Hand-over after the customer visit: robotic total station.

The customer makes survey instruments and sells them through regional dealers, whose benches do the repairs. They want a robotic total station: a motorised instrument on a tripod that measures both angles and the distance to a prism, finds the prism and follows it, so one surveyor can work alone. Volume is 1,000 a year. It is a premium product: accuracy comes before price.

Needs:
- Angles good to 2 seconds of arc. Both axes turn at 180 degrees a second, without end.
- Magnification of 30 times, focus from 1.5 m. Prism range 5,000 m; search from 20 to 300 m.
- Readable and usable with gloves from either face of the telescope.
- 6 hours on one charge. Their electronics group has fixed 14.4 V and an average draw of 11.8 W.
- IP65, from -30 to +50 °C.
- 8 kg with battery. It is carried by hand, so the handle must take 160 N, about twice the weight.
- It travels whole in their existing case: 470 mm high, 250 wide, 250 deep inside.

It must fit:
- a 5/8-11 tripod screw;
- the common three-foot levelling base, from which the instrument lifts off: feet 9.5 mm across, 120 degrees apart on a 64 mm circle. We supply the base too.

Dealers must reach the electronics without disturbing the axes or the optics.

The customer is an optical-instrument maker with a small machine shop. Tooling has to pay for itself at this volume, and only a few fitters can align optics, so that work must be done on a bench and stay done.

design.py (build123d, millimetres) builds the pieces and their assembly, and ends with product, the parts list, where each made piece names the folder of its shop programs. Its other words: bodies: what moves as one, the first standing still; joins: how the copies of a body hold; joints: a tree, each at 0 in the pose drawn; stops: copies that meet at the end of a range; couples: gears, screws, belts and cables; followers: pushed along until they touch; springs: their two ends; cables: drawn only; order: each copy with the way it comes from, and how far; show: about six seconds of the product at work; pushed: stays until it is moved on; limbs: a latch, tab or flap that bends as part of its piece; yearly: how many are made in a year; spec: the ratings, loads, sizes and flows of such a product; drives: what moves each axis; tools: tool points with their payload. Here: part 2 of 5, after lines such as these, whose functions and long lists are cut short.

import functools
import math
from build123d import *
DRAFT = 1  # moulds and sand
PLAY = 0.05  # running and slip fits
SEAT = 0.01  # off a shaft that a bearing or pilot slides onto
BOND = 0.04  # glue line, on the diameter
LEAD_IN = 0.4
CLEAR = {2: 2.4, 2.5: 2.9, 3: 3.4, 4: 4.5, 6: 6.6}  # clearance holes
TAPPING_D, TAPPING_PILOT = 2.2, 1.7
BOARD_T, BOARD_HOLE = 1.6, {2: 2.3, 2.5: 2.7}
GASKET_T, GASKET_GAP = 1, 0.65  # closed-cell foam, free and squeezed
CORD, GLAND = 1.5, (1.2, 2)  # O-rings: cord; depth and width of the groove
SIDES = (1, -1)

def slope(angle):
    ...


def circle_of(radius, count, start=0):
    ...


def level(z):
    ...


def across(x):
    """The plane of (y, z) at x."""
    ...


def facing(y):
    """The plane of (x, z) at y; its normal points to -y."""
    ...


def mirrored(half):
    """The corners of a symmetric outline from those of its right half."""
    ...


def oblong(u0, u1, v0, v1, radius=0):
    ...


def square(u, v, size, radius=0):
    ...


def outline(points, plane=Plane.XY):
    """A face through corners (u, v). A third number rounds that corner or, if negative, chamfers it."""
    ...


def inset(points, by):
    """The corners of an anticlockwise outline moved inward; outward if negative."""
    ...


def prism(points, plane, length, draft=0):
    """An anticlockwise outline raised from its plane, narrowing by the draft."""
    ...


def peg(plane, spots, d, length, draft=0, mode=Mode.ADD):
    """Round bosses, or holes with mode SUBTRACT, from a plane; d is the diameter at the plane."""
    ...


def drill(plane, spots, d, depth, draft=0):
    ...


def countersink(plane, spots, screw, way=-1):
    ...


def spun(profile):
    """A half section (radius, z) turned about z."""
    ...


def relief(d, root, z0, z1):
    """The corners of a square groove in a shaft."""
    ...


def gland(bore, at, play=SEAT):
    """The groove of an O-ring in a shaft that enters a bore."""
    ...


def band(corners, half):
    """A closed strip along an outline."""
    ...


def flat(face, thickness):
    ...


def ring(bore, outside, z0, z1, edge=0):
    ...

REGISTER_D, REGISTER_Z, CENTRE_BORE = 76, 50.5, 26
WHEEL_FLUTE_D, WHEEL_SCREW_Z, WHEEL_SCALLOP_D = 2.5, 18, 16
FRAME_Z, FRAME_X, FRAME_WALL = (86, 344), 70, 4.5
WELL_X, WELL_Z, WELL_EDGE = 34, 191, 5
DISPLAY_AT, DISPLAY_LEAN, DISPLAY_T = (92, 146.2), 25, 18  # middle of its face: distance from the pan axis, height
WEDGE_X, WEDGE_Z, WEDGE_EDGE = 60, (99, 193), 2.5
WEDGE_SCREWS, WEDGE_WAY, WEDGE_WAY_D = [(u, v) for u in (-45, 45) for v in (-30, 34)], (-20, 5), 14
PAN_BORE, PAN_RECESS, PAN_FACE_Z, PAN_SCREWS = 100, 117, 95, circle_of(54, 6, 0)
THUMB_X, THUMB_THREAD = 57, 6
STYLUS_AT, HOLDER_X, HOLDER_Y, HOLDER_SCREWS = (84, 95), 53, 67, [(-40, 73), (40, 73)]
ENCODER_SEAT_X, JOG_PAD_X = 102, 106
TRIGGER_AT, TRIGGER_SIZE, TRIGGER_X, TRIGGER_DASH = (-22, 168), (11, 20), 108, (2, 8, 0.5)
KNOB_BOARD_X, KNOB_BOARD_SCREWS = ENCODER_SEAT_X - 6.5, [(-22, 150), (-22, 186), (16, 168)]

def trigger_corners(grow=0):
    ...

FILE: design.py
def make_trigger():
    with BuildPart() as trigger:
        add(prism(trigger_corners(), across(ENCODER_SEAT_X), TRIGGER_X - ENCODER_SEAT_X, DRAFT))
        fillet(trigger.edges().group_by(Axis.X)[-1], 1.2)
        with BuildSketch(across(TRIGGER_X)):
            with Locations(TRIGGER_AT):
                SlotOverall(TRIGGER_DASH[1], TRIGGER_DASH[0], rotation=90)
        extrude(amount=TRIGGER_DASH[2], taper=30)
        add(prism(trigger_corners(2), across(ENCODER_SEAT_X), KNOB_BOARD_X - ENCODER_SEAT_X))
        add(prism(trigger_corners(1), across(ENCODER_SEAT_X - 0.7), -7), mode=Mode.SUBTRACT)  # a thin web lets the key move
        peg(across(ENCODER_SEAT_X), [TRIGGER_AT], 3.5, KNOB_BOARD_X + 5.4 - ENCODER_SEAT_X)
    return trigger.part


# ---------------------------------------------------------------- handle
HANDLE_FRONT = [(93.5, FRAME_Z[1]), (76.3, 417.5, 15), (0, 420, 1100)]
HANDLE_DEPTH, HANDLE_TAPER, HANDLE_WALL, HANDLE_EDGE, HANDLE_BLEND = 30.3, 11.6, 2.5, 3, 1
ARCH = [(71, FRAME_Z[1] - 4), (63.5, 411.5, 10), (0, 413, 1400)]  # seam of shell and grip
FOOT_TOP, GRIP_Z = 352.5, 400
HANDLE_NOTCH = oblong(-1, 1, FRAME_Z[1] - 1, FRAME_Z[1] + 1.3, 0.6)  # in the middle of each end's lower edge
GRIP_EDGE = [(0, 0), (9, 0.2), (14, 3), (17.5, 10.3), (36, 10.8)]  # from the middle, and how far the underside has risen
TUNNEL = mirrored([(15.9, FOOT_TOP + 0.5, 2.5), (5.5, GRIP_Z - 1, 3)])
TUNNEL_MOUTH_Z = 390
LEG_ROOM, TROUGH_Y = (46, FOOT_TOP - 0.8), 12.5  # where it starts, in x and z
GRIP_SCREWS, GRIP_SEAT_Z = [(side * 29.5, 0) for side in SIDES], GRIP_Z + 3
DIMPLES = [(x * 4, y * 3.5) for x in range(-5, 6) for y in range(-2, 3) if (x + y) % 2 == 0]
THUMB_D, THUMB_H, THUMB_FLUTES, THUMB_SEAT_Z = 18.5, 8.8, 18, FOOT_TOP + 1
THUMB_PIN_HOLE = (2, 3.3, 3)  # diameter, height, depth
THUMB_RING, THUMB_WELL = (4.5, CORD), (7.2, FOOT_TOP - 0.5)  # an O-ring on its neck keeps each screw in the handle; the well's diameter and roof


@functools.cache
def handle_skin(wall=0):
    low = FRAME_Z[1] - 5
    with BuildPart() as skin:
        add(prism(inset(mirrored([(HANDLE_FRONT[0][0] + 1.1, low), *HANDLE_FRONT[1:]]), wall), facing(40), 80))
        add(prism(inset(mirrored([(HANDLE_DEPTH - (z - FRAME_Z[1]) * slope(HANDLE_TAPER), z) for z in (low, 430)]), wall), across(-100), 200), mode=Mode.INTERSECT)
        fillet([e for e in skin.edges() if abs(e.center().Y) > 8 and e.center().Z > FRAME_Z[1]], max(HANDLE_EDGE - wall, 0.8))
        split(bisect_by=level(FRAME_Z[1] - bool(wall)))
    return skin.part


def arch(shrink=0):
    return prism(inset(mirrored(ARCH), shrink), facing(40), 80)


def tunnel(side, grow=0, start=43):
    """The window through one leg. Its wall grows thinner outward, for the slide's draft."""
    return prism(inset(TUNNEL, 0.3 - grow), across(side * start), side * (120 - start), 0.5 if grow else -0.5)


def handle_notches(grow=0):
    return prism(inset(HANDLE_NOTCH, -grow), across(-100), 200)


def hand_opening(wall=0):
    def corners(y, rise):
        half = [(WELL_X + 0.3, FRAME_Z[1] - 8), (WELL_X + 0.6, FOOT_TOP, 1.5), (59.5, FOOT_TOP, 5), (56.5, 391, 3), (43 + rise / 4, GRIP_Z + rise, 5)]
        return outline(inset(mirrored(half), -wall - abs(y) * slope(DRAFT) * 0.6), facing(y))

    with BuildPart() as opening:
        loft([corners(y, rise) for y, rise in mirrored(GRIP_EDGE[::-1])], ruled=True)
    return opening.part


def make_handle_shell():
    with BuildPart() as shell:
        add(handle_skin())
        split(bisect_by=level(FRAME_Z[1] + 0.3))
        with BuildPart(mode=Mode.SUBTRACT):
            add(handle_skin(HANDLE_WALL))
            drill(level(GRIP_SEAT_Z + 2), GRIP_SCREWS, 6, 14, -DRAFT)
        add([arch() - prism(oblong(-90, 90, -9, 9), level(GRIP_Z), 20), tunnel(1), tunnel(-1), handle_notches()], mode=Mode.SUBTRACT)
        fillet([e for f in shell.faces() if abs(f.center().X) > 80 and f.normal_at().X * f.center().X > 0 for mouth in f.inner_wires() for e in mouth.edges()], HANDLE_BLEND)
        drill(level(GRIP_SEAT_Z + 2), GRIP_SCREWS, 2.3, 9.5, 0.3)
    return shell.part


def leg_room(side, wall=HANDLE_WALL):
    """The hollow behind one side of the hand opening; it widens outward."""
    section = mirrored([(HANDLE_DEPTH - (z - FRAME_Z[1]) * slope(HANDLE_TAPER) - wall - 0.4, z) for z in (LEG_ROOM[1], 425)])
    rows = [[(y + math.copysign((x - LEG_ROOM[0]) * slope(DRAFT), y), z) for y, z in section] for x in (LEG_ROOM[0], 120)]
    with BuildPart() as room:
        loft([outline(row, across(side * x)) for row, x in zip(rows, (LEG_ROOM[0], 120))], ruled=True)
    return room.part


def trough(grow=0):
    return prism(oblong(-LEG_ROOM[0] - 1, LEG_ROOM[0] + 1, -TROUGH_Y - grow, TROUGH_Y + grow), level(GRIP_Z + 1), 40, -DRAFT)


def grip_room():
    """Under the feet, behind the legs and above the grip"""
    with BuildPart() as room:
        add(handle_skin(HANDLE_WALL))
        split(bisect_by=level(LEG_ROOM[1]), keep=Keep.BOTTOM)
        add([leg_room(1), leg_room(-1), trough()])
    return room.part


def make_handle_grip():
    thumbs, lining = [(side * THUMB_X, 0) for side in SIDES], hand_opening(HANDLE_WALL)
    with BuildPart() as grip:
        add(handle_skin() & arch(0.1))
        add(grip_room() - lining, mode=Mode.SUBTRACT)
        for side in SIDES:
            add(tunnel(side, HANDLE_WALL + 0.3) & handle_skin(HANDLE_WALL + 0.1))
        peg(level(FRAME_Z[1]), thumbs, 10.5, FOOT_TOP - FRAME_Z[1] - 1, -DRAFT)
        peg(level(GRIP_SEAT_Z + 2), GRIP_SCREWS, 9.5, -4, -DRAFT)
        add(hand_opening(), mode=Mode.SUBTRACT)
        flanks = grip.faces().sort_by(SortBy.AREA).filter_by(lambda f: abs(f.center().Y) > 22)[-2:]
        fillet([e for e in flanks.edges() if abs(e.center().X) < 61 and FRAME_Z[1] + 1 < e.center().Z < ARCH[1][1] - 1], HANDLE_BLEND)
        for side in SIDES:
            add(tunnel(side) - (lining & prism(oblong(-90, 90, -30, 30), level(TUNNEL_MOUTH_Z), 30)), mode=Mode.SUBTRACT)
        peg(level(THUMB_SEAT_Z), thumbs, 11, -2)
        drill(level(THUMB_WELL[1]), thumbs, THUMB_WELL[0], FRAME_Z[1] - THUMB_WELL[1], -0.5)
        drill(level(THUMB_SEAT_Z), thumbs, THUMB_THREAD + 0.3, -2)
        drill(level(GRIP_SEAT_Z), GRIP_SCREWS, 5.9, -4, -DRAFT)
        drill(level(GRIP_SEAT_Z), GRIP_SCREWS, 3.2, 3)
        drill(level(GRIP_Z + 0.7), DIMPLES, 1.5, -1)
    return grip.part


THUMB_TIP, THUMB_NECK = -17, (4.6, -10.5)  # diameter, end
THUMB_SCREW = [(0, THUMB_TIP), (THUMB_THREAD / 2, THUMB_TIP, -0.7), (THUMB_THREAD / 2, THUMB_NECK[1]), (THUMB_NECK[0] / 2, THUMB_NECK[1]), (THUMB_NECK[0] / 2, 0), (THUMB_D / 2, 0, -0.4), (THUMB_D / 2, THUMB_H, -0.6), (0, THUMB_H)]
THUMB_FLUTE_SPOTS = circle_of(THUMB_D / 2 + 0.65, THUMB_FLUTES)


def make_thumb_screw():
    with BuildPart() as screw:
        add(spun(THUMB_SCREW))
        drill(level(0), THUMB_FLUTE_SPOTS, WHEEL_FLUTE_D, THUMB_H)
        drill(facing(-THUMB_D / 2), [(0, THUMB_PIN_HOLE[1])], THUMB_PIN_HOLE[0], -THUMB_PIN_HOLE[2])
    return screw.part


# ---------------------------------------------------------------- display, built with its face on z = 0
DISPLAY = oblong(-90, 90, -48.5, 48.5, 8)
DISPLAY_WALL, DISPLAY_SEAM, DISPLAY_BEVEL = 2.2, 9, 2.5
SCREEN = oblong(-78.7, 51.3, -34, 32, 1.5)
SCREEN_T, SCREEN_RIM = 3, 2.2  # its rim lies between two frames of self-adhesive foam, one on the bezel and one on the board
DISPLAY_BOARD_Z = -DISPLAY_WALL - SCREEN_T - 2 * GASKET_GAP
FACE_SCREWS, KEY_POSTS = [(u, side * 41.3) for u in (-45, 35) for side in SIDES], [(60, 4), (83, 4)]  # hold the board to the bezel; bear it under the keys
BEZEL_SCREWS, BEZEL_SINK, BEZEL_SINK_Z, PLUG_T = [(-82.3, -42.5), (-7, -42.5), (82, -42.5), (-82.3, 42.5), (-7, 42.5), (77, 42.5)], 5, -4.2, 1.8
MICROPHONE_AT, LANYARD_SLOT = (-80.5, -16), oblong(87.6, 88.8, 35, 41, 0.5)
KEY_COLUMNS, KEY_TOP, KEY_PITCH, KEY_SIZE, ENTER_SIZE, KEY_RISE = (62.6, 72, 81.4), 35, 9.2, 5.6, 4.8, 1.5
KEYS = [(x, KEY_TOP - row * KEY_PITCH) for row in range(7) for x in KEY_COLUMNS if row < 6 or x != KEY_COLUMNS[1]]
CURSOR_AT, CURSOR_STEP, POWER_AT, POWER_D = (KEY_COLUMNS[1], -31.5), 7, (57.8, -40.6), 6
ARROWS = [(CURSOR_AT[0] + x, CURSOR_AT[1] + y) for x, y in circle_of(CURSOR_STEP, 4)]
KEY_CENTRES = [*KEYS, CURSOR_AT, *ARROWS, POWER_AT]
TONGUE_Y, TONGUE_Z, TONGUE_FLANK, TONGUE_BEND, TONGUE_PLAY = (-37.5, 19), -14.8, 6, 5, 0.1  # the bezel reaches down round the sockets
HUMP = (3.7, 10)  # the back follows it: how far beyond it, width
RIM_GROOVE, RIM_BEAD = (1.2, 0.6), (1, 0.25)  # in the bezel's rim: width and depth; its foam bead: width and squeeze
PORT_Y, PORT_Z, FLAP_Y, FLAP_Z = (-24, 2), (-12.9, -6.4), (-30, 11), (-13.2, -4.5)
FLAP_TAIL, FLAP_TAIL_D, FLAP_BARB = (-27.2, -10.5), 2, 3.2  # a barbed tail keeps the open flap on the bezel
SPEAKER_AT, SPEAKER_D = (73, -16), 20
DISPLAY_SEAL, DISPLAY_SEAL_W, DISPLAY_SEAL_T, DISPLAY_GROOVE = oblong(-53, 53, -38, 41, 6), 4, 1.5, 1  # round the screws and the cable's way


def key_corners(grow=0):
    """The outlines of all keys but the round power key."""
    squares = [oblong(x - size / 2, x + size / 2, y - size / 2, y + size / 2, radius) for spots, size, radius in ((KEYS, KEY_SIZE, 1.6), ([CURSOR_AT], ENTER_SIZE, 0.6)) for x, y in spots]
    arrow = [Vector(CURSOR_STEP + dx, dy) for dx, dy in ((-2.4, -3), (2.2, -5), (2.2, 5), (-2.4, 3))]
    arrows = [[(CURSOR_AT[0] + p.X, CURSOR_AT[1] + p.Y, 0.9) for p in (q.rotate(Axis.Z, turn) for q in arrow)] for turn in (0, 90, 180, 270)]
    return [inset(corners, -grow) for corners in squares + arrows]


def tray(way, depth, bevel, wall=0):
    """One half of the display's case from its seam, or the hollow in it."""
    rows = [(wall, 0), (wall + 0.15, depth - bevel - wall * 0.4), (wall * 0.4 + bevel, depth - wall)]
    with BuildPart() as half:
        loft([outline(inset(DISPLAY, by), level(way * z - DISPLAY_SEAM)) for by, z in rows], ruled=True)
    return half.part


def tongue_corners(rise=0.5):
    """The tongue from the side, carried on above the seam."""
    (y0, y1), seam, run = TONGUE_Y, -DISPLAY_SEAM, TONGUE_BEND / 2
    return [(y0 + TONGUE_FLANK, TONGUE_Z, TONGUE_BEND), (y1 - TONGUE_FLANK, TONGUE_Z, TONGUE_BEND), (y1, seam, TONGUE_BEND), (y1 + run, seam), (y1 + run, seam + rise),
            (y0 - run, seam + rise), (y0 - run, seam), (y0, seam, TONGUE_BEND)]


def over_seam(lift, play=0):
    with BuildPart() as upper:
        add(prism(inset(DISPLAY, -2), level(lift - DISPLAY_SEAM), DISPLAY_T))
        add(prism(inset(tongue_corners(3), lift - play), across(DISPLAY[0][0] - 1), 5))
    return upper.part


def rim_strip(width, depth):
    """What lies along the middle of the bezel's rim, up to a depth above the seam."""
    with BuildPart() as strip:
        extrude(band(inset(DISPLAY, DISPLAY_WALL / 2), width / 2), DISPLAY_T, dir=(0, 0, -1))
        add(over_seam(depth), mode=Mode.SUBTRACT)
    return strip.part


def make_rim_gasket():
    width, squeeze = RIM_BEAD
    with BuildPart() as bead:
        add(rim_strip(width, RIM_GROOVE[1]))
        add(over_seam(-squeeze, TONGUE_PLAY), mode=Mode.INTERSECT)
    return bead.part


def tongue(grow=0):
    x = DISPLAY[0][0]
    with BuildPart() as lip:
        add(prism(inset(tongue_corners(), -grow), across(x - 1), DISPLAY_WALL + 2 + 10 * grow))
        if not grow:
            add(prism(oblong(x, x + DISPLAY_WALL, -45, 45), level(-DISPLAY_SEAM), -7, DRAFT), mode=Mode.INTERSECT)
    return lip.part


def hump():
    x, (beyond, width) = DISPLAY[0][0], HUMP
    with BuildPart() as swell:
        add(prism(inset(tongue_corners(), -beyond), across(x), width))
        add(prism(inset(DISPLAY, 0.1), level(-DISPLAY_SEAM), -DISPLAY_T, DRAFT), mode=Mode.INTERSECT)
    return swell.part


def port_opening():
    x = DISPLAY[0][0]
    with BuildPart() as opening:
        add(prism(oblong(*FLAP_Y, *FLAP_Z, 2), across(x + 0.9), -30, -DRAFT))
        add(prism(oblong(*PORT_Y, *PORT_Z, 1), across(x + DISPLAY_WALL + 0.3), -3))
        peg(across(x + DISPLAY_WALL + 0.3), [FLAP_TAIL], FLAP_TAIL_D, -3)
    return opening.part


def make_bezel():
    with BuildPart() as bezel:
        add(tray(1, DISPLAY_SEAM, DISPLAY_BEVEL))
        with BuildPart(mode=Mode.SUBTRACT):
            add(tray(1, DISPLAY_SEAM, DISPLAY_BEVEL, DISPLAY_WALL))
            drill(level(DISPLAY_BOARD_Z), BEZEL_SCREWS, 7.2, 6, -DRAFT)
            drill(level(DISPLAY_BOARD_Z), FACE_SCREWS, 4.6, 6, -DRAFT)
            add([prism(oblong(x - 1, x + 1, *sorted((y, y * 1.15))), level(DISPLAY_BOARD_Z), 6, -DRAFT) for x, y in BEZEL_SCREWS], mode=Mode.SUBTRACT)
        add(tongue())
        add(rim_strip(*RIM_GROOVE), mode=Mode.SUBTRACT)
        loft([outline(inset(SCREEN, -by), level(z)) for by, z in ((0, -DISPLAY_WALL), (0.05, -1.3), (2.2, 0))], ruled=True, mode=Mode.SUBTRACT)
        add([prism(corners, level(0), -DISPLAY_WALL) for corners in key_corners(0.2)], mode=Mode.SUBTRACT)
        drill(level(0), [POWER_AT], POWER_D + 0.4, -DISPLAY_WALL)
        drill(level(0), [MICROPHONE_AT], 1.2, -DISPLAY_WALL)
        drill(level(BEZEL_SINK_Z), BEZEL_SCREWS, BEZEL_SINK - 0.1, -BEZEL_SINK_Z, -0.6)
        drill(level(BEZEL_SINK_Z), BEZEL_SCREWS, CLEAR[2], -3)
        drill(level(DISPLAY_BOARD_Z), FACE_SCREWS, TAPPING_PILOT, 5.5)
    return bezel.part


def make_port_bezel():
    with BuildPart() as bezel:
        add(make_bezel())
        add(port_opening(), mode=Mode.SUBTRACT)
    return bezel.part


def make_port_flap():
    x = DISPLAY[0][0]
    with BuildPart() as flap:
        add(prism(inset(oblong(*FLAP_Y, *FLAP_Z, 2), 0.2), across(x + 0.9), -1))
        add(prism(inset(oblong(*PORT_Y, *PORT_Z, 1), -0.35), across(x + 0.9), 1.4))
        peg(across(x + 0.9), [FLAP_TAIL], FLAP_TAIL_D + 0.3, DISPLAY_WALL - 0.9)
        peg(across(x + DISPLAY_WALL), [FLAP_TAIL], FLAP_BARB, 1.6, 28)
        add([prism(oblong(FLAP_Y[1] - 2.2 - 2 * k, FLAP_Y[1] - 1.2 - 2 * k, FLAP_Z[0] + 1.5, FLAP_Z[1] - 1.5), across(x), -0.9) for k in range(4)])  # finger ribs
    return flap.part

def make_display_back():
    floor, (sx, sy) = DISPLAY_WALL - DISPLAY_T, SPEAKER_AT
    with BuildPart() as back:
        add(tray(-1, DISPLAY_T - DISPLAY_SEAM, 3))
        peg(level(-DISPLAY_T), [SPEAKER_AT], SPEAKER_D + 2, -0.8, 30)
        add(hump())
        with BuildPart(mode=Mode.SUBTRACT):
            add(tray(-1, DISPLAY_T - DISPLAY_SEAM, 3, DISPLAY_WALL))
            drill(level(floor), [SPEAKER_AT], SPEAKER_D + 2.8, 2.5)
        peg(level(DISPLAY_BOARD_Z - BOARD_T), BEZEL_SCREWS, 4.6, floor - 0.3 - DISPLAY_BOARD_Z + BOARD_T, -DRAFT)
        peg(level(DISPLAY_BOARD_Z - BOARD_T), KEY_POSTS, 3, floor - 0.3 - DISPLAY_BOARD_Z + BOARD_T, -DRAFT)
        add(tongue(TONGUE_PLAY), mode=Mode.SUBTRACT)
        add(prism(LANYARD_SLOT, level(floor), -DISPLAY_WALL), mode=Mode.SUBTRACT)
        drill(level(floor), [SPEAKER_AT], SPEAKER_D + 0.2, 3)
        add([prism(oblong(sx + u - 3, sx + u + 3, sy + v - 0.7, sy + v + 0.7, 0.6), level(floor), -4) for u in (-4, 4) for v in (-3.5, 0, 3.5)], mode=Mode.SUBTRACT)
        drill(level(DISPLAY_BOARD_Z - BOARD_T), BEZEL_SCREWS, TAPPING_PILOT, -6.7)
        drill(level(floor), WEDGE_SCREWS, CLEAR[3], -DISPLAY_WALL)
        drill(level(floor), [WEDGE_WAY], WEDGE_WAY_D, -DISPLAY_WALL)
        add(flat(band(DISPLAY_SEAL, DISPLAY_SEAL_W / 2 + 0.3), DISPLAY_GROOVE).moved(Pos(0, 0, -DISPLAY_T)), mode=Mode.SUBTRACT)
    return back.part


def make_display_gasket():
    return flat(band(DISPLAY_SEAL, DISPLAY_SEAL_W / 2), DISPLAY_SEAL_T)


def make_screen_gasket():
    with BuildSketch() as plan:
        add(band(inset(SCREEN, -SCREEN_RIM / 2), SCREEN_RIM / 2))
        with Locations((MICROPHONE_AT[0] - 0.4, MICROPHONE_AT[1])):
            Circle(1.2, mode=Mode.SUBTRACT)
    return flat(plan.sketch.face(), GASKET_T)


# The keypad is a slab that stands on the board, which presses the bead round its rim on the bezel. Each key hangs over a room of its own on a thin web, which returns it with 1.6 N
KEYPAD = [(53, -45), (78.1, -45), (78.1, -40.5), (80.2, -38.5), (86.3, -38.5), (86.3, 39.8), (79.6, 39.8), (78, 38.5), (75.5, 38.5), (74, 39.8), (57.5, 39.8), (57.5, -34.5), (53, -38)]
KEY_WEB, KEY_BEAD, KEY_TRAVEL = (0.7, 0.3), (0.6, 0.5), 0.4  # width and thickness; width and squeeze


def make_keypad():
    web, roof = KEY_WEB[0], -DISPLAY_WALL - KEY_WEB[1]
    with BuildPart() as keypad:
        add(prism(KEYPAD, level(-DISPLAY_WALL), DISPLAY_BOARD_Z + DISPLAY_WALL, DRAFT))
        extrude(band(inset(KEYPAD, 0.4), KEY_BEAD[0] / 2).moved(Pos(0, 0, -DISPLAY_WALL)), KEY_BEAD[1], dir=(0, 0, 1))
        add([prism(corners, level(roof), DISPLAY_BOARD_Z - roof, -DRAFT) for corners in key_corners(web)], mode=Mode.SUBTRACT)
        drill(level(roof), [POWER_AT], POWER_D + 2 * web, DISPLAY_BOARD_Z - roof, -DRAFT)
        for corners in key_corners():
            loft([outline(inset(corners, by), level(z)) for by, z in ((0, -DISPLAY_WALL), (0.1, KEY_RISE - 0.4), (0.5, KEY_RISE))], ruled=True)
        peg(level(-DISPLAY_WALL), [POWER_AT], POWER_D, DISPLAY_WALL + KEY_RISE, 2)
        peg(level(roof), KEY_CENTRES, 3, DISPLAY_BOARD_Z + KEY_TRAVEL - roof, 2)
    return keypad.part


def make_screw_plug():
    return spun([(0, -PLUG_T), (BEZEL_SINK / 2 + 0.25, -PLUG_T, -0.4), (BEZEL_SINK / 2 + 0.3, -0.1, -0.3), (0, -0.1)])


STYLUS_D, STYLUS_X, STYLUS_RING_X = 4.4, (-40, 78), 45
STYLUS_RING, STYLUS_CORE = (3, 1), 2.8
HOLDER = [(HOLDER_Y, WEDGE_Z[0] - 2.5), (STYLUS_AT[0] - 4, WEDGE_Z[0] - 2.5, 1), (STYLUS_AT[0] - 4, STYLUS_AT[1] - 4, 3.8), (STYLUS_AT[0] + 4, STYLUS_AT[1] - 4, 3.8),
          (STYLUS_AT[0] + 4, WEDGE_Z[0], 1), (HOLDER_Y, WEDGE_Z[0])]
HOLDER_BORE, HOLDER_PLUG_L = STYLUS_D + 0.25, 5
STYLUS = [(0, STYLUS_X[0]), (0.8, STYLUS_X[0]), (STYLUS_D / 2, STYLUS_X[0] + 8), *relief(STYLUS_D, STYLUS_RING[0] + 0.2, STYLUS_RING_X - 0.8, STYLUS_RING_X + 0.8),
          (STYLUS_D / 2, HOLDER_X), (3.6, HOLDER_X), *((r, STYLUS_X[1] - back) for k in (13, 10, 7) for r, back in ((3.6, k + 1.5), (3, k + 1.5), (3, k), (3.6, k))),
          (3.6, STYLUS_X[1] - 4), (2.4, STYLUS_X[1] - 4), (2.4, STYLUS_X[1], -0.3), (STYLUS_CORE / 2, STYLUS_X[1]), (STYLUS_CORE / 2 - 0.25, HOLDER_X + 1.5), (0, HOLDER_X + 1.5)]


def make_stylus_holder():
    with BuildPart() as holder:
        add(prism(HOLDER, across(-HOLDER_X), 2 * HOLDER_X))
        drill(across(-HOLDER_X), [STYLUS_AT], HOLDER_BORE, 2 * HOLDER_X)
        drill(level(WEDGE_Z[0]), HOLDER_SCREWS, CLEAR[3], -3)
    return holder.part


def make_stylus():
    return spun(STYLUS)


# ---------------------------------------------------------------- telescope, built about the tilt axis, looking to -y
BODY_X, BODY_Y, BODY_Z = 32, (-72, 48), 31.5
BODY_PLAN = oblong(-BODY_X, BODY_X, *BODY_Y, 3)
CELL_D, CELL_END, CELL_SCREW_Y, CELL_SEAL_Y = 54, -39, -45, -51
# The cell stands on a ring that is faced to suit its lenses, from 0.8 to 3.2 thick, until infinity is sharp with the focus 0.5 off its stop. That takes up 1.2 % of the objective's focal length each way
SETTING_T, RING_SINK = 2, (58.2, 3)  # the cell's front ring enters a sink in the body: diameter, depth
RING_D, RING_FRONT, LENS_D = 58, -80.5, 50
TOP_POCKET, BOTTOM_POCKET, PRISM_SIZE, PRISM_Y, BENCH_T = oblong(-23, 23, -36, 36, 7), oblong(-23, 23, -36, 12, 7), 25, -5, 8
BENCH_Z = (-PRISM_SIZE / 2 - BENCH_T, -PRISM_SIZE / 2)
DOWEL, DOWELS = (3, 10), [(-14, PRISM_Y + 9), (-14, PRISM_Y - 9), (-10, PRISM_Y - 14)]  # the cube is cemented against three pins
LIGHT_WAYS = [(36, -27), (29, -18.5)]  # diameter and end of the bores that clear the cone of light
SENDER = 5  # a small prism on the cube's front turns the laser's beam out through the middle of the objective
# A cube under the bench joins two beams. The distance laser's spreads as if from the objective's focus, 23 behind its window, and so leaves the objective parallel. The tracking laser's spreads as if from 18.5 nearer,
# 12 behind its window, and so leaves as a cone of 12 mrad each way, in which the prism is found and followed. A shutter can turn the light into a fibre to the receiver, as a known distance
LASER_Y, LASER_D, LASER_Z, TRACKING_D, TRACKING_Y = PRISM_Y - (PRISM_SIZE + SENDER) / 2, 10, (-51, -39), 6, (-14, -4)
SMALL_CUBE, CUBE_POCKET, LIGHT_HOLE, JOINING_Z = 10, oblong(-7, 7, -5.05, 5.05, 1.9), 6, -26
BLOCK_HALF, BLOCK_FOOT, BLOCK_END = 13, (21, 3), -45  # its foot: half length, thickness
# Four screws bear on the dovetail of the distance laser's mount. They press it on its seat and push it 0.5 each way, 5 mrad for a turn, and lock one another. They stand clear of the laser board, so the beam is aimed lit
MOUNT_SEAT, MOUNT_ROOM, MOUNT_FOOT, MOUNT_NECK, MOUNT_FLANK, AIMING_Z = -38.5, 18, (17, 0.5), (13, -47), 30, -41.7  # foot: diameter, rim; neck: diameter, end
AIMING_PLACES = [Pos(0, LASER_Y, AIMING_Z) * Rot(0, 0, turn) * across(BLOCK_HALF).location for turn in (0, 90, 180, 270)]
LASER_SCREWS, SHUTTER_D, SHUTTER_Z = [(side * 17, LASER_Y) for side in SIDES], 12, (-18, -14.5)
# The big cube turns the echo upward, and a small one parts its colours: 690 nm goes back to the avalanche diode, 850 nm on to the tracking sensor. Through both cubes the focus lies 53.4 from the line of sight.
# Each can is slid to that focus and cemented, and the stand slides 0.45 each way under its screws, which centres a spot of 0.15 on a diode of 0.5
ECHO_PATH, PARTING_Z, CAN_D, DIODE_DEPTH, CAN_SLIDE, RECEIVER_L, TRACKER_L = 53.4, 44, 10, 1.5, 1.4, 20, 6
RECEIVER_Y, TRACKER_Z = PRISM_Y + ECHO_PATH - PARTING_Z - DIODE_DEPTH, ECHO_PATH - DIODE_DEPTH
STAND_X, STAND_Y, STAND_Z = (9, 23, 28.3), (-14, 10), (37, 40, 56)  # tower, inside and outside of the legs; underside and top of the deck, top of the tower
STAND_SCREWS, STAND_HOLE = [(side * 25.6, y) for y in (STAND_Y[0] + 3.5, STAND_Y[1] - 3.5) for side in SIDES], 3.4
TRUNNION_FLANGE, TRUNNION_SEAT_X, TRUNNION_SCREWS, TRUNNION_WAY = 42, 28, circle_of(17, 3, 90), 8
TRUNNION_SPIGOT, TRUNNION_SINK = (14, 23.5), (6.2, 1.8)  # both spigots enter one straight bore: diameter, end; the screws' sinks: diameter, depth
TRUNNION_RING = 18  # bore of the O-ring under each flange
TRUNNION_GROOVE = (TRUNNION_RING + CORD - GLAND[1], TRUNNION_RING + CORD + GLAND[1])
REAR_BORE, REAR_FLANGE, REAR_SCREWS, REAR_BORE_END = 34, 62, circle_of(27, 4, 45), 8
BENCH_WAY = (18, 2)
PLUNGER, PLUNGER_Y, PLUNGER_PRESSED, PLUNGER_HOLE = (4, 15, 1.5, 1.5), 39.5, 1.1, 4.5  # thread, length, pin, stroke; it presses the lens carrier down with 10 N
CAP_SCREWS, CAP_SEAT_Z = [(side * 28.3, y) for y in (-67.3, 43.3) for side in SIDES], 34.5
TELESCOPE_BOARD_SCREWS = [(side * 25.7, y) for y in (-28, 28) for side in SIDES]
BOARD_RELIEFS, BOARD_RELIEF_DEPTH = [oblong(-18, 18, -41.5, -27.5, 3.5), oblong(-25, 25, 9, 23, 3.5)], 0.5  # keep the live tracks and vias under the boards off the metal
MODULE_SCREWS = [(side * 16, -52) for side in SIDES]
CAP_Z, CAP_TOP, CAP_WALL, CAP_BOSS, CAP_STOP = BODY_Z + GASKET_GAP, 67, 2, 6.6, 3.8
CAP_SIDE = [(BODY_Y[0] - 0.5, BODY_Z - 5), (-69.6, 58.5, 4), (-38, CAP_TOP, 30), (30, CAP_TOP, 20), (46, 58.5, 4), (BODY_Y[1] + 0.4, BODY_Z - 5)]
SCOOPS = [[(23.5, -76), (45, -76), (45, -24), (33.9, -24), (24.6, -65, 20)], [(24.6, 41, 10), (34.4, 22), (45, 22), (45, 52), (23.5, 52)]]
SCOOP_Z, SCOOP_COVE = 37.5, 7
WINDOW, WINDOW_Y, WINDOW_T = oblong(-21, 21, 36, 55.6, 4), -68.9, 1
SIGHT_Y, SIGHT_W, SIGHT_H, SIGHT_SLOPE, SIGHT_LENS = (-19, 19), 18, 7.5, 5.5, (4, 3.7)
SIGHT_SCREWS, SIGHT_SEAT, SIGHT_RECESS, SIGHT_SINK = [(side * 6, 0) for side in SIDES], 1.5, oblong(-2.7, 2.7, 0.9, 6.6, 1.3), 0.5
MODULE_Z, MODULE_Y, SEARCH_X, SEARCH_D, CAMERA_D = 46, (-67, -57, -48), (-11.5, 0, 11.5), 9.5, 12


def make_telescope_body():
    with BuildPart() as body:
        add(prism(BODY_PLAN, level(-BODY_Z), 2 * BODY_Z))
        add(prism(TOP_POCKET, level(BENCH_Z[1]), 2 * BODY_Z), mode=Mode.SUBTRACT)
        add(prism(BOTTOM_POCKET, level(BENCH_Z[0]), -BODY_Z), mode=Mode.SUBTRACT)
        drill(facing(BODY_Y[0]), [(0, 0)], CELL_D, BODY_Y[0] - CELL_END)
        drill(facing(BODY_Y[0]), [(0, 0)], RING_SINK[0], -RING_SINK[1])
        drill(facing(BODY_Y[0] + RING_SINK[1]), [(0, 0)], CELL_D + 1, -0.5, 45)
        drill(facing(BODY_Y[1]), [(0, 0)], REAR_BORE, BODY_Y[1] - REAR_BORE_END)
        drill(facing(BODY_Y[1]), [(0, 0)], REAR_BORE + 1, 0.5, 45)
        drill(facing(BODY_Y[1]), REAR_SCREWS, 3, 7)
        for d, end in LIGHT_WAYS:
            drill(facing(CELL_END), [(0, 0)], d, CELL_END - end)
        for spots, d in (([(0, LASER_Y)], SHUTTER_D), (LASER_SCREWS, 3), (DOWELS, DOWEL[0]), ([BENCH_WAY], 8)):
            drill(level(BENCH_Z[0]), spots, d, BENCH_T)
        drill(level(0), [(0, PLUNGER_Y)], PLUNGER[0], BODY_Z)
        drill(level(BODY_Z), STAND_SCREWS, 2.5, -7)
        for side in SIDES:
            drill(across(side * BODY_X), [(0, 0)], TRUNNION_FLANGE, side * (TRUNNION_SEAT_X - BODY_X))
            drill(across(side * BODY_X), [(0, 0)], TRUNNION_SPIGOT[0], -side * 10)
            drill(across(side * TRUNNION_SEAT_X), [(0, 0)], TRUNNION_SPIGOT[0] + 1, -side * 0.5, 45)
            with BuildSketch(across(side * TRUNNION_SEAT_X)):
                Circle(TRUNNION_GROOVE[1] / 2)
                Circle(TRUNNION_GROOVE[0] / 2, mode=Mode.SUBTRACT)
            extrude(amount=-side * GLAND[0], mode=Mode.SUBTRACT)
            drill(across(side * BODY_X), TRUNNION_SCREWS, 3, -side * 11)
            add([prism(corners, level(side * BODY_Z), -side * BOARD_RELIEF_DEPTH) for corners in BOARD_RELIEFS], mode=Mode.SUBTRACT)
            drill(level(side * BODY_Z), CAP_SCREWS, 2, -side * 6)
            drill(level(side * BODY_Z), TELESCOPE_BOARD_SCREWS + MODULE_SCREWS, 2, -side * 5.5)
            drill(level(side * BODY_Z), [(0, CELL_SCREW_Y)], 3, -side * 6)
    return body.part


def scoops(wall=0):
    with BuildPart() as hollows:
        for corners in SCOOPS:
            hollow = prism(inset(corners, 0.2 - wall), level(SCOOP_Z - wall), CAP_TOP + 2 - SCOOP_Z + wall, -2)
            add(hollow.fillet(SCOOP_COVE + wall, [e for e in hollow.edges().group_by(Axis.Z)[0] if e.center().X < BODY_X + 1]))
        mirror(about=Plane.YZ)
    return hollows.part


@functools.cache
def cap_skin(wall=0):
    with BuildPart() as skin:
        add(prism(inset(CAP_SIDE[::-1], wall), across(-40), 80))
        add(prism(inset(mirrored([(BODY_X + 0.15, BODY_Z - 5), (BODY_X - 1.1, CAP_TOP + 0.2, 6)]), wall), facing(60), 140), mode=Mode.INTERSECT)
        add(prism(inset(BODY_PLAN, wall), level(CAP_Z - bool(wall)), 45, 0.6), mode=Mode.INTERSECT)
        add(scoops(wall), mode=Mode.SUBTRACT)
    return skin.part


def window_opening():
    with BuildPart() as opening:
        add(prism(WINDOW, facing(WINDOW_Y + 0.2), 30, -DRAFT))
        add(prism(inset(WINDOW, 1.3), facing(WINDOW_Y + 0.2), -3))
    return opening.part


def cap_boss(x, y):
    half = CAP_BOSS / 2
    return oblong(x - half, x + half, y - half, y + half, 1)


def make_cap_gasket():
    with BuildSketch() as plan:
        add(band(inset(BODY_PLAN, 1.7), 1.5))
        add([outline(cap_boss(*spot)) for spot in CAP_SCREWS])
        with Locations(*CAP_SCREWS):
            Circle(CAP_STOP / 2 + 0.1, mode=Mode.SUBTRACT)
    return flat(plan.sketch.face(), GASKET_T)


def make_telescope_cap():
    with BuildPart() as cap:
        add(cap_skin())
        with BuildPart(mode=Mode.SUBTRACT):
            add(cap_skin(CAP_WALL))
            add(prism(oblong(-26, 26, -80, WINDOW_Y + 1.2), level(BODY_Z - 1), 40, 0.6), mode=Mode.SUBTRACT)  # the wall behind the window's rebate
            add([prism(cap_boss(*spot), level(BODY_Z - 1), 8, -DRAFT) for spot in CAP_SCREWS], mode=Mode.SUBTRACT)
            drill(level(CAP_TOP), SIGHT_SCREWS, 4.8, -6.5, DRAFT)
        peg(level(CAP_Z), CAP_SCREWS, CAP_STOP, -GASKET_GAP)
        add(window_opening(), mode=Mode.SUBTRACT)
        drill(level(CAP_SEAT_Z), CAP_SCREWS, 4.1, 20, -DRAFT)
        drill(level(CAP_SEAT_Z), CAP_SCREWS, CLEAR[2], -4)
        drill(level(CAP_TOP), SIGHT_SCREWS, TAPPING_PILOT, -5.6)
    return cap.part


def sight_plan():
    return mirrored([(SIGHT_W / 2, SIGHT_Y[0], -SIGHT_SLOPE), (SIGHT_W / 2, SIGHT_Y[1])])


def make_sight():
    half = SIGHT_W / 2
    with BuildPart() as sight:
        add(prism(mirrored([(half, 0), (half, SIGHT_H - SIGHT_SLOPE), (half - SIGHT_SLOPE, SIGHT_H)]), facing(SIGHT_Y[1]), SIGHT_Y[1] - SIGHT_Y[0]))
        add(prism(sight_plan(), level(0), SIGHT_H), mode=Mode.INTERSECT)
        drill(facing(SIGHT_Y[1]), [(0, SIGHT_LENS[1])], SIGHT_LENS[0], SIGHT_Y[1] - SIGHT_Y[0])
        add(prism(SIGHT_RECESS, facing(SIGHT_Y[0]), -SIGHT_SINK), mode=Mode.SUBTRACT)  # its corners are rounded
        drill(level(0), SIGHT_SCREWS, CLEAR[2], SIGHT_H)
        drill(level(SIGHT_SEAT), SIGHT_SCREWS, 4.5, SIGHT_H)
    return sight.part


MODULE_X, MODULE_TOP, MODULE_FOOT = 20.5, 55, 3


def module_holder(bores):
    """A black block behind a window, with a foot for its screws"""
    with BuildPart() as holder:
        add(prism(oblong(-MODULE_X, MODULE_X, MODULE_Y[0], MODULE_Y[2]), level(BODY_Z), MODULE_FOOT))
        add(prism(oblong(-MODULE_X, MODULE_X, MODULE_Y[0], MODULE_Y[1]), level(BODY_Z), MODULE_TOP - BODY_Z))
        for x, d in bores:
            drill(facing(MODULE_Y[0]), [(x, MODULE_Z)], d, MODULE_Y[0] - MODULE_Y[1])
        drill(level(BODY_Z), MODULE_SCREWS, CLEAR[2], MODULE_FOOT)
    return holder.part


CAMERA_BORES, SEARCH_BORES = [(0, CAMERA_D)], [(x, SEARCH_D) for x in SEARCH_X]


def make_camera_holder():
    return module_holder(CAMERA_BORES)


def make_search_holder():
    return module_holder(SEARCH_BORES)


def cube_pocket(y):
    return [(u, y + v, radius) for u, v, radius in CUBE_POCKET]


def block_outline():
    return oblong(-BLOCK_FOOT[0], BLOCK_FOOT[0], LASER_Y - BLOCK_HALF, LASER_Y + BLOCK_HALF, 2)


def make_laser_block():
    top, axis = BENCH_Z[0], [(0, LASER_Y)]
    with BuildPart() as block:
        add(prism(block_outline(), level(top), -BLOCK_FOOT[1]))
        add(prism(square(0, LASER_Y, 2 * BLOCK_HALF), level(top), BLOCK_END - top))
        add(prism(cube_pocket(LASER_Y), level(top), JOINING_Z - SMALL_CUBE / 2 - top), mode=Mode.SUBTRACT)
        drill(level(top), axis, LIGHT_HOLE, BLOCK_END - top)
        drill(level(BLOCK_END), axis, MOUNT_ROOM, MOUNT_SEAT - BLOCK_END)
        drill(facing(LASER_Y), [(0, JOINING_Z)], TRACKING_D, -BLOCK_HALF)
        drill(level(top), LASER_SCREWS, CLEAR[3], -BLOCK_FOOT[1])
        for place in AIMING_PLACES:
            drill(Plane(place), [(0, 0)], 3, -BLOCK_HALF / 2)
    return block.part


MOUNT_RIM_Z = MOUNT_SEAT - MOUNT_FOOT[1]
LASER_MOUNT = [((LASER_D + BOND) / 2, MOUNT_NECK[1], -0.3), (MOUNT_NECK[0] / 2, MOUNT_NECK[1], -0.3), (MOUNT_NECK[0] / 2, MOUNT_RIM_Z - (MOUNT_FOOT[0] - MOUNT_NECK[0]) / 2 / slope(MOUNT_FLANK)),
               (MOUNT_FOOT[0] / 2, MOUNT_RIM_Z), (MOUNT_FOOT[0] / 2, MOUNT_SEAT), ((LASER_D + BOND) / 2, MOUNT_SEAT)]
AIMING_TIP = MOUNT_FOOT[0] / 2 - (MOUNT_RIM_Z - AIMING_Z - 1.14) * slope(MOUNT_FLANK)  # the rim of each screw's flat point bears


def make_laser_mount():
    return spun(LASER_MOUNT)


def make_receiver_stand():
    (tower, inside, outside), (front, rear), (under, deck, top) = STAND_X, STAND_Y, STAND_Z
    upward, backward = [(0, PRISM_Y)], [(0, PARTING_Z)]
    with BuildPart() as stand:
        add(prism(mirrored([(inside, under), (inside, BODY_Z), (outside, BODY_Z), (outside, deck), (tower, deck), (tower, top)]), facing(rear), rear - front))
        add(prism(cube_pocket(PRISM_Y), level(under), PARTING_Z + SMALL_CUBE / 2 - under), mode=Mode.SUBTRACT)
        drill(level(top), upward, LIGHT_HOLE, under - top)
        drill(level(top), upward, CAN_D, TRACKER_Z - CAN_SLIDE - top)
        drill(facing(rear), backward, LIGHT_HOLE, rear - PRISM_Y)
        drill(facing(rear), backward, CAN_D, rear - RECEIVER_Y + CAN_SLIDE)
        drill(level(deck), STAND_SCREWS, STAND_HOLE, BODY_Z - deck)
    return stand.part


def sag(radius, r):
    return radius - math.copysign(math.sqrt(radius ** 2 - r ** 2), radius)


def rims(vertex, lens, d):
    """Where the two faces of a lens lie at a diameter."""
    front, thickness, rear = lens
    return vertex + sag(front, d / 2), vertex + thickness + sag(rear, d / 2)


# The round optical parts are built along z, which becomes +y. A lens is its front radius, its thickness and its rear radius.
# Objective, f 100: a doublet (9 of FK61, R -62.5, 2.5 of SF5) and a lens of FK61. Focusing lens: a doublet (2.5 of SF6, R -16, 1.5 of LAK8).
# They are corrected together, through the cube and the erecting prism, to a blur under 3 seconds of arc, and make f 255; with the eyepiece, 255 / 8.5 = 30 x.
# The focusing lens stands 4.5 before its middle for infinity and 4.4 behind it for 1.5 m
OBJECTIVE_Y, OBJECTIVE, LENS_GAP, REAR_LENS, APERTURE = -75.5, (157, 11.5, -211), 0.5, (104, 6.5, -260), 47
FOCUS_LENS_Y, FOCUS_LENS, FOCUS_LENS_D = 18.5, (-46.5, 4, 91), 18
REAR_LENS_Y = OBJECTIVE_Y + OBJECTIVE[1] + LENS_GAP
(RETAINER_Y, SPACER_FRONT), (SPACER_BACK, LENS_SEAT) = rims(OBJECTIVE_Y, OBJECTIVE, APERTURE), rims(REAR_LENS_Y, REAR_LENS, APERTURE)
RETAINER_D, RETAINER_PITCH, RETAINER_L, RETAINER_NOTCH = 51.5, 0.75, 4, (2, 1)
RING_END, CELL_FOOT = BODY_Y[0] + RING_SINK[1] / 2, CELL_END - SETTING_T
SETTING_RING = ring(APERTURE, CELL_D - 2 * PLAY, CELL_FOOT, CELL_END)
OBJECTIVE_CELL = [(RETAINER_D / 2 + 0.2, RING_FRONT, -0.3), (RING_D / 2, RING_FRONT, -0.6), (RING_D / 2, RING_END), (CELL_D / 2 - SEAT, RING_END), *gland(CELL_D, CELL_SEAL_Y), (CELL_D / 2 - SEAT, CELL_FOOT, -0.6),
                  (APERTURE / 2, CELL_FOOT), (APERTURE / 2, LENS_SEAT), ((LENS_D + PLAY) / 2, LENS_SEAT), ((LENS_D + PLAY) / 2, RETAINER_Y + 2.5), (RETAINER_D / 2, RETAINER_Y + 2.5),
                  (RETAINER_D / 2, RETAINER_Y - 5.5), (RETAINER_D / 2 + 0.2, RETAINER_Y - 5.5)]
LENS_RETAINER = [(APERTURE / 2, RETAINER_Y - RETAINER_L, -0.5), (RETAINER_D / 2, RETAINER_Y - RETAINER_L, -0.5), (RETAINER_D / 2, RETAINER_Y, -0.5), (APERTURE / 2, RETAINER_Y)]
LENS_SPACER = [(APERTURE / 2, SPACER_FRONT), (LENS_D / 2 - SEAT, SPACER_FRONT, -0.2), (LENS_D / 2 - SEAT, SPACER_BACK, -0.2), (APERTURE / 2, SPACER_BACK)]
FOCUS_TRAVEL, FOCUS_PITCH, FOCUS_THREAD, FOCUS_PIN, FOCUS_PIN_Y = 5, 1.5, 42, (2.5, 8), 61.8  # each way from the middle
TUBE_BORE, TUBE_Y, EYE_THREAD = 29, (8.5, 51, 75), 30
TUBE_SEAL_Y, COLLAR_D, COLLAR_END = 44, 45, TUBE_Y[1] + 2  # the collar is wider than the nut's thread, so that its seal passes over that untouched
COLLAR_SEAL, FOCUS_SEAL = (COLLAR_D, COLLAR_D + 5, 2), (REAR_BORE, REAR_BORE + 5, 2)  # light lips without springs: bore, outside, width
FOCUS_SQUEEZE = 0.2  # of their lips
# Of steel, so that it balances the objective
REAR_TUBE = [(TUBE_BORE / 2, TUBE_Y[0], -0.3), (REAR_BORE / 2 - SEAT, TUBE_Y[0], -0.5), *gland(REAR_BORE, TUBE_SEAL_Y), (REAR_BORE / 2 - SEAT, BODY_Y[1]), (REAR_FLANGE / 2, BODY_Y[1]),
             (REAR_FLANGE / 2, TUBE_Y[1], -0.4), (COLLAR_D / 2, TUBE_Y[1]), (COLLAR_D / 2, COLLAR_END, -0.6),
             ((REAR_BORE - PLAY) / 2, COLLAR_END), ((REAR_BORE - PLAY) / 2, TUBE_Y[2], -0.4), (EYE_THREAD / 2, TUBE_Y[2]), (EYE_THREAD / 2, TUBE_Y[2] - 6), (TUBE_BORE / 2, TUBE_Y[2] - 6)]
# The plunger holds the carrier on the two edges of a flat, as in a vee
CARRIER_FRONT, CARRIER_FLAT = TUBE_Y[0] + FOCUS_TRAVEL, 12.7
FOCUS_LENS_SEAT = rims(FOCUS_LENS_Y, FOCUS_LENS, FOCUS_LENS_D)[1]
LENS_CARRIER = [((FOCUS_LENS_D + BOND) / 2, CARRIER_FRONT, -0.3), ((TUBE_BORE - PLAY) / 2, CARRIER_FRONT, -0.4), ((TUBE_BORE - PLAY) / 2, FOCUS_PIN_Y + 3, -0.4), (11.3, FOCUS_PIN_Y + 3),
                (11.3, FOCUS_LENS_SEAT + 2), (FOCUS_LENS_D / 2 - 1, FOCUS_LENS_SEAT + 2), (FOCUS_LENS_D / 2 - 1, FOCUS_LENS_SEAT), ((FOCUS_LENS_D + BOND) / 2, FOCUS_LENS_SEAT)]
FOCUS_NUT = ring(REAR_BORE, FOCUS_THREAD, FOCUS_PIN_Y - 3.5, FOCUS_PIN_Y + 3.5, 0.9)
FOCUS_RING_D, FOCUS_LIP_Y, COLLAR_SEAL_Y, FOCUS_SEAL_Y = 54, 70.6, COLLAR_END + 0.2, TUBE_Y[2] - FOCUS_SEAL[2] - 1  # each lip runs 0.8 or more from the end of its land
FOCUS_FLUTES, FOCUS_FLUTE_D, FOCUS_FLUTE_L = circle_of(FOCUS_RING_D / 2 + 2.2, 24), 6, 14
FOCUS_RING = [(FOCUS_THREAD / 2, COLLAR_SEAL_Y), (COLLAR_SEAL[1] / 2, COLLAR_SEAL_Y), (COLLAR_SEAL[1] / 2, TUBE_Y[1] + PLAY, -0.3), (FOCUS_RING_D / 2, TUBE_Y[1] + PLAY, -0.5), (FOCUS_RING_D / 2, TUBE_Y[2] - PLAY, -2.5),
              (FOCUS_SEAL[1] / 2, TUBE_Y[2] - PLAY, -0.3), (FOCUS_SEAL[1] / 2, FOCUS_SEAL_Y), (REAR_BORE / 2, FOCUS_SEAL_Y), (REAR_BORE / 2, FOCUS_LIP_Y), (FOCUS_THREAD / 2, FOCUS_LIP_Y)]
# With the eyepiece out, a key turns the reticle's mount upright; four screws then centre it on the line of sight and lock it
ERECTOR_D, ERECTOR_Y, RETICLE_D, RETICLE_Y, RETICLE_ROOM = 19, (58, 72), 16, (76, 80), 17.6
RETICLE_SCREWS = [Rot(0, 0, turn) * across(RETICLE_D / 2).location * Pos(0, sum(RETICLE_Y) / 2) for turn in (0, 90, 180, 270)]
EYEPIECE_D, EYEPIECE_SEAT, EYE_FLANGE, EYE_PITCH = 12, 83, 42, 0.5
EYE_HOLDER = [((ERECTOR_D + BOND) / 2, ERECTOR_Y[0]), (11, ERECTOR_Y[0], -0.3), (11, TUBE_Y[2] - 5), (EYE_THREAD / 2, TUBE_Y[2] - 5, -0.5), (EYE_THREAD / 2, TUBE_Y[2] - 1.5), (EYE_THREAD / 2 - 0.7, TUBE_Y[2] - 1.5),
              (EYE_THREAD / 2 - 0.7, TUBE_Y[2]), (EYE_FLANGE / 2, TUBE_Y[2]), (EYE_FLANGE / 2, EYEPIECE_SEAT, -1), (EYEPIECE_D / 2, EYEPIECE_SEAT), (EYEPIECE_D / 2, RETICLE_Y[1]), (RETICLE_ROOM / 2, RETICLE_Y[1]),
              (RETICLE_ROOM / 2, ERECTOR_Y[1]), ((ERECTOR_D + BOND) / 2, ERECTOR_Y[1])]


def make_objective_cell():
    return spun(OBJECTIVE_CELL)


def make_setting_ring():
    return spun(SETTING_RING)


def make_lens_retainer():
    width, depth = RETAINER_NOTCH
    with BuildPart() as retainer:
        add(spun(LENS_RETAINER))
        add(prism(oblong(-width / 2, width / 2, -RETAINER_D, RETAINER_D), level(RETAINER_Y - RETAINER_L), depth), mode=Mode.SUBTRACT)
    return retainer.part


def make_lens_spacer():
    return spun(LENS_SPACER)


def make_rear_tube():
    with BuildPart() as tube:
        add(spun(REAR_TUBE))
        drill(level(BODY_Y[1]), REAR_SCREWS, CLEAR[3], 3)
        countersink(level(TUBE_Y[1]), REAR_SCREWS, 3)
        drill(across(0), [(0, PLUNGER_Y)], PLUNGER_HOLE, REAR_BORE)
        with BuildSketch(across(10)):  # its ends stop the focusing pin
            with Locations((0, FOCUS_PIN_Y)):
                SlotCenterToCenter(2 * FOCUS_TRAVEL, FOCUS_PIN[0] + 0.1, rotation=90)
        extrude(amount=10, mode=Mode.SUBTRACT)
    return tube.part


def pinned(profile):
    with BuildPart() as sleeve:
        add(spun(profile))
        drill(across(0), [(0, FOCUS_PIN_Y)], FOCUS_PIN[0], 25)
    return sleeve.part


def make_lens_carrier():
    with BuildPart() as carrier:
        add(pinned(LENS_CARRIER))
        split(bisect_by=across(-CARRIER_FLAT))
    return carrier.part


def make_focus_nut():
    return pinned(FOCUS_NUT)


def make_focus_ring():
    with BuildPart() as grip:
        add(spun(FOCUS_RING))
        drill(level(TUBE_Y[2]), FOCUS_FLUTES, FOCUS_FLUTE_D, -FOCUS_FLUTE_L)
    return grip.part


def make_eyepiece_holder():
    with BuildPart() as holder:
        add(spun(EYE_HOLDER))
        for place in RETICLE_SCREWS:
            drill(Plane(place), [(0, 0)], 3, EYE_FLANGE / 2)
    return holder.part


# ---------------------------------------------------------------- pan axis
CONE_OUTSIDE = [(REGISTER_D / 2 - PLAY, 56.3), (46, 56.3), (51.5, 59.5), (53, 69), (60, 83)]  # radius, height
CONE_FLOOR, SPINDLE_PILOT = 59, 30
# The plummet's flange rocks on an O-ring, and three screws aim it. The cone fits the tribrach in three ways, which shows the error
PLUMMET_D, PLUMMET_BORE, PLUMMET_Z, PLUMMET_FLANGE = 14, 14.4, (40, 58), (25, 2)
PLUMMET_SEAT, PLUMMET_SCREWS, PLUMMET_TAP_DEPTH = REGISTER_Z - GLAND[0], circle_of(10.2, 3, 30), 3.5
SPINDLE_SCREWS = circle_of(20.5, 4, 45)
SOCKET_Z, SOCKET_D, SOCKET_Y, SOCKET_SEAT_D = 71.5, 12, 52, 16  # the seat is flat all round, for the socket's seal
# The socket's leads run down the wall to a fuse, which a clip holds on the floor, 4 below the windings, and through a notch in the spindle to a plug in its bore
FUSE, FUSE_AT, CLIP_BAND, CLIP_SCREW, BASE_PLUG_Z = (3, 10), (0, 33.5), (5, 0.6), (7, 33.5), (68, 80)

FUSE_Z, SPINDLE_NOTCH = CONE_FLOOR + CLIP_BAND[1] + FUSE[0] / 2, (4, 63.2)  # width, roof
# Behind the labyrinth a lip seal runs on the sleeve's skirt, and notches drain what it stops
PAN_SEAL, CONE_TOP, CONE_LIP, DRAINS, DRAIN_W = (92, 100, 4), CONE_OUTSIDE[-1][1], (55.5, 57.5, 86), (30, 150, 270), 3
CONE = [(PLUMMET_BORE / 2, REGISTER_Z), (REGISTER_D / 2 - PLAY, REGISTER_Z, -0.8), *CONE_OUTSIDE, (CONE_LIP[1], CONE_TOP), (CONE_LIP[1], CONE_LIP[2]), (CONE_LIP[0], CONE_LIP[2]), (CONE_LIP[0], CONE_TOP),
        (PAN_SEAL[1] / 2, CONE_TOP, -0.5), (PAN_SEAL[1] / 2, CONE_TOP - PAN_SEAL[2]), (48.8, CONE_TOP - PAN_SEAL[2]), (48.8, CONE_FLOOR + 3), (46, CONE_FLOOR),
        (SPINDLE_PILOT / 2, CONE_FLOOR), (SPINDLE_PILOT / 2, CONE_FLOOR - 3), (PLUMMET_BORE / 2, CONE_FLOOR - 3)]
PAN_MOTOR = dict(od=85, stack=13, length=24, gap=63, bore=51, rim=2.2)  # frameless torque motor 85 x 13
TILT_MOTOR = dict(od=60, stack=10, length=19, gap=43, bore=33, rim=1.8)  # frameless torque motor 60 x 10
# Two angular contact bearings stand back to back in one ground bore of a steel liner. Liner, spacers and spindle grow with heat as the bearings do, and the sleeve's aluminium meets the liner only at its flange.
# A threaded ring clamps the outer rings, whatever their widths, and a nut the inner rings; the inner spacer is ground shorter than the outer one, which preloads them with about 100 N
PAN_STACK_Z, PAN_BEARING, PAN_BEARING_Z, PRELOAD = 73, (30, 42, 7), (87.5, 114), 0.01
BEARINGS_TOP = PAN_BEARING_Z[1] + PAN_BEARING[2]
SLEEVE_FOOT_Z, SLEEVE_CEILING, SLEEVE_DECK_Z = 78, 93, PAN_FACE_Z + 6
LINER_D, LINER_PLAY, LINER_Z, LINER_LIP_D, LINER_FLANGE, LINER_COLLAR = 48, 0.1, (85.5, 127), 39, (64, 5), (56, 9)  # flange and collar: diameter, thickness
LINER_SCREWS, LINER_SINK = circle_of(28.5, 6, 30), (6, 3)
LINER_THREAD, LINER_PITCH, LINER_NUT_L, LINER_NOSE = 44, 0.75, 5.5, 1.5  # the ring's nose can follow the bearings 1.5 into their bore
NUT_D, NUT_PITCH, NUT_OD, NUT_T = 20, 1, 32, 6  # lock nut KM4
CAPSULE_D, CAPSULE_L, SPINDLE_TOP = 12.5, 18, 152
SPINDLE_BORES = (10, 18, 124)  # above, below, height of the step
HEAD_PLATE_T, HEAD_PLATE_R, HEAD_PLATE_SCREWS = 3, 48.5, circle_of(25, 4, 45)
PAN_DISC_D, TILT_DISC_D, DISC_BORE, GLASS_T, DISC_RISE = 80, 66, 40, 2, 8
DISC_BOND = 0.2  # each disc is centred in elastic cement, on a hub of 420 steel, which grows with heat as glass does
PAN_HEAD_Z = LINER_Z[1] + HEAD_PLATE_T
PAN_NUT_Z = PAN_HEAD_Z + DISC_RISE + 4
HEAD_SCREW_AT, HEAD_H = (4, 4.5), 15  # beyond the disc's rim, and to each side
STANDOFF_L, PAN_STANDOFF_R, TILT_STANDOFF_R, BRIDGE_T = 25, 45, 37.3, 1.5
MOTOR_WAY = (-36.5, 0)


def thread_end(shoulder, end):
    """The M20 x 1 end of a hollow shaft, with the seat of a slip ring."""
    return [(NUT_D / 2 - 0.8, shoulder), (NUT_D / 2 - 0.8, shoulder + 2), (NUT_D / 2, shoulder + 2), (NUT_D / 2, end, -0.8), ((CAPSULE_D + BOND) / 2, end, -0.3), ((CAPSULE_D + BOND) / 2, end - CAPSULE_L)]


PAN_SPINDLE = [(SPINDLE_BORES[1] / 2, CONE_FLOOR - 2.5), (SPINDLE_PILOT / 2 - SEAT, CONE_FLOOR - 2.5, -LEAD_IN), (SPINDLE_PILOT / 2 - SEAT, CONE_FLOOR), (27.5, CONE_FLOOR, -LEAD_IN), (27.5, PAN_STACK_Z - 2),
               ((PAN_MOTOR["bore"] - BOND) / 2, PAN_STACK_Z - 2), ((PAN_MOTOR["bore"] - BOND) / 2, PAN_STACK_Z + 11, -0.5), (16.5, PAN_STACK_Z + 11), (16.5, PAN_BEARING_Z[0]), (PAN_BEARING[0] / 2, PAN_BEARING_Z[0]),
               (PAN_BEARING[0] / 2, PAN_NUT_Z - 4, -0.5), *thread_end(PAN_NUT_Z - 4, SPINDLE_TOP), (SPINDLE_BORES[0] / 2, SPINDLE_TOP - CAPSULE_L),
               (SPINDLE_BORES[0] / 2, SPINDLE_BORES[2]), (SPINDLE_BORES[1] / 2, SPINDLE_BORES[2])]
PAN_SLEEVE = [((PAN_MOTOR["od"] + BOND) / 2, SLEEVE_FOOT_Z, -0.5), (PAN_SEAL[0] / 2, SLEEVE_FOOT_Z, -0.8), (PAN_SEAL[0] / 2, PAN_FACE_Z - 4), (58, PAN_FACE_Z - 4, -LEAD_IN), (58, PAN_FACE_Z, -LEAD_IN),
              (PAN_BORE / 2 - SEAT, PAN_FACE_Z), (PAN_BORE / 2 - SEAT, SLEEVE_DECK_Z, -0.6), (LINER_D / 2, SLEEVE_DECK_Z, -0.6), (LINER_D / 2, SLEEVE_CEILING), (41.3, SLEEVE_CEILING),
              (41.3, PAN_STACK_Z + PAN_MOTOR["stack"]), ((PAN_MOTOR["od"] + BOND) / 2, PAN_STACK_Z + PAN_MOTOR["stack"])]
LINER_WAIST = (SLEEVE_DECK_Z + LINER_FLANGE[1], LINER_Z[1] - LINER_COLLAR[1])
PAN_LINER = [(LINER_LIP_D / 2, LINER_Z[0]), ((LINER_D - LINER_PLAY) / 2, LINER_Z[0], -0.5), ((LINER_D - LINER_PLAY) / 2, SLEEVE_DECK_Z), (LINER_FLANGE[0] / 2, SLEEVE_DECK_Z, -LEAD_IN), (LINER_FLANGE[0] / 2, LINER_WAIST[0]),
             (LINER_D / 2, LINER_WAIST[0]), (LINER_D / 2, LINER_WAIST[1]), (LINER_COLLAR[0] / 2, LINER_WAIST[1]), (LINER_COLLAR[0] / 2, LINER_Z[1], -LEAD_IN), (LINER_THREAD / 2, LINER_Z[1], -0.3),
             (LINER_THREAD / 2, BEARINGS_TOP), (PAN_BEARING[1] / 2, BEARINGS_TOP, -0.3), (PAN_BEARING[1] / 2, PAN_BEARING_Z[0]), (LINER_LIP_D / 2, PAN_BEARING_Z[0])]
LINER_NUT = [(LINER_LIP_D / 2, BEARINGS_TOP), (PAN_BEARING[1] / 2 - 0.2, BEARINGS_TOP), (PAN_BEARING[1] / 2 - 0.2, BEARINGS_TOP + LINER_NOSE), (LINER_THREAD / 2, BEARINGS_TOP + LINER_NOSE, -0.5),
             (LINER_THREAD / 2, BEARINGS_TOP + LINER_NUT_L, -0.5), (LINER_LIP_D / 2, BEARINGS_TOP + LINER_NUT_L)]
PAN_DISC_HUB = [(PAN_BEARING[0] / 2 + SEAT, BEARINGS_TOP, -0.3), (16.7, BEARINGS_TOP), (16.7, PAN_HEAD_Z + DISC_RISE - 3), (30, PAN_HEAD_Z + DISC_RISE - 3, -LEAD_IN), (30, PAN_HEAD_Z + DISC_RISE), ((DISC_BORE - DISC_BOND) / 2, PAN_HEAD_Z + DISC_RISE),
                ((DISC_BORE - DISC_BOND) / 2, PAN_NUT_Z, -LEAD_IN), (NUT_D / 2 + 0.2, PAN_NUT_Z), (NUT_D / 2 + 0.2, PAN_NUT_Z - 3), (PAN_BEARING[0] / 2 + SEAT, PAN_NUT_Z - 3)]


def head_screws(disc_d, turn):
    """The four screws of two opposed read heads."""
    return [tuple(Vector(disc_d / 2 + HEAD_SCREW_AT[0], side * HEAD_SCREW_AT[1]).rotate(Axis.Z, turn + half))[:2] for half in (0, 180) for side in SIDES]
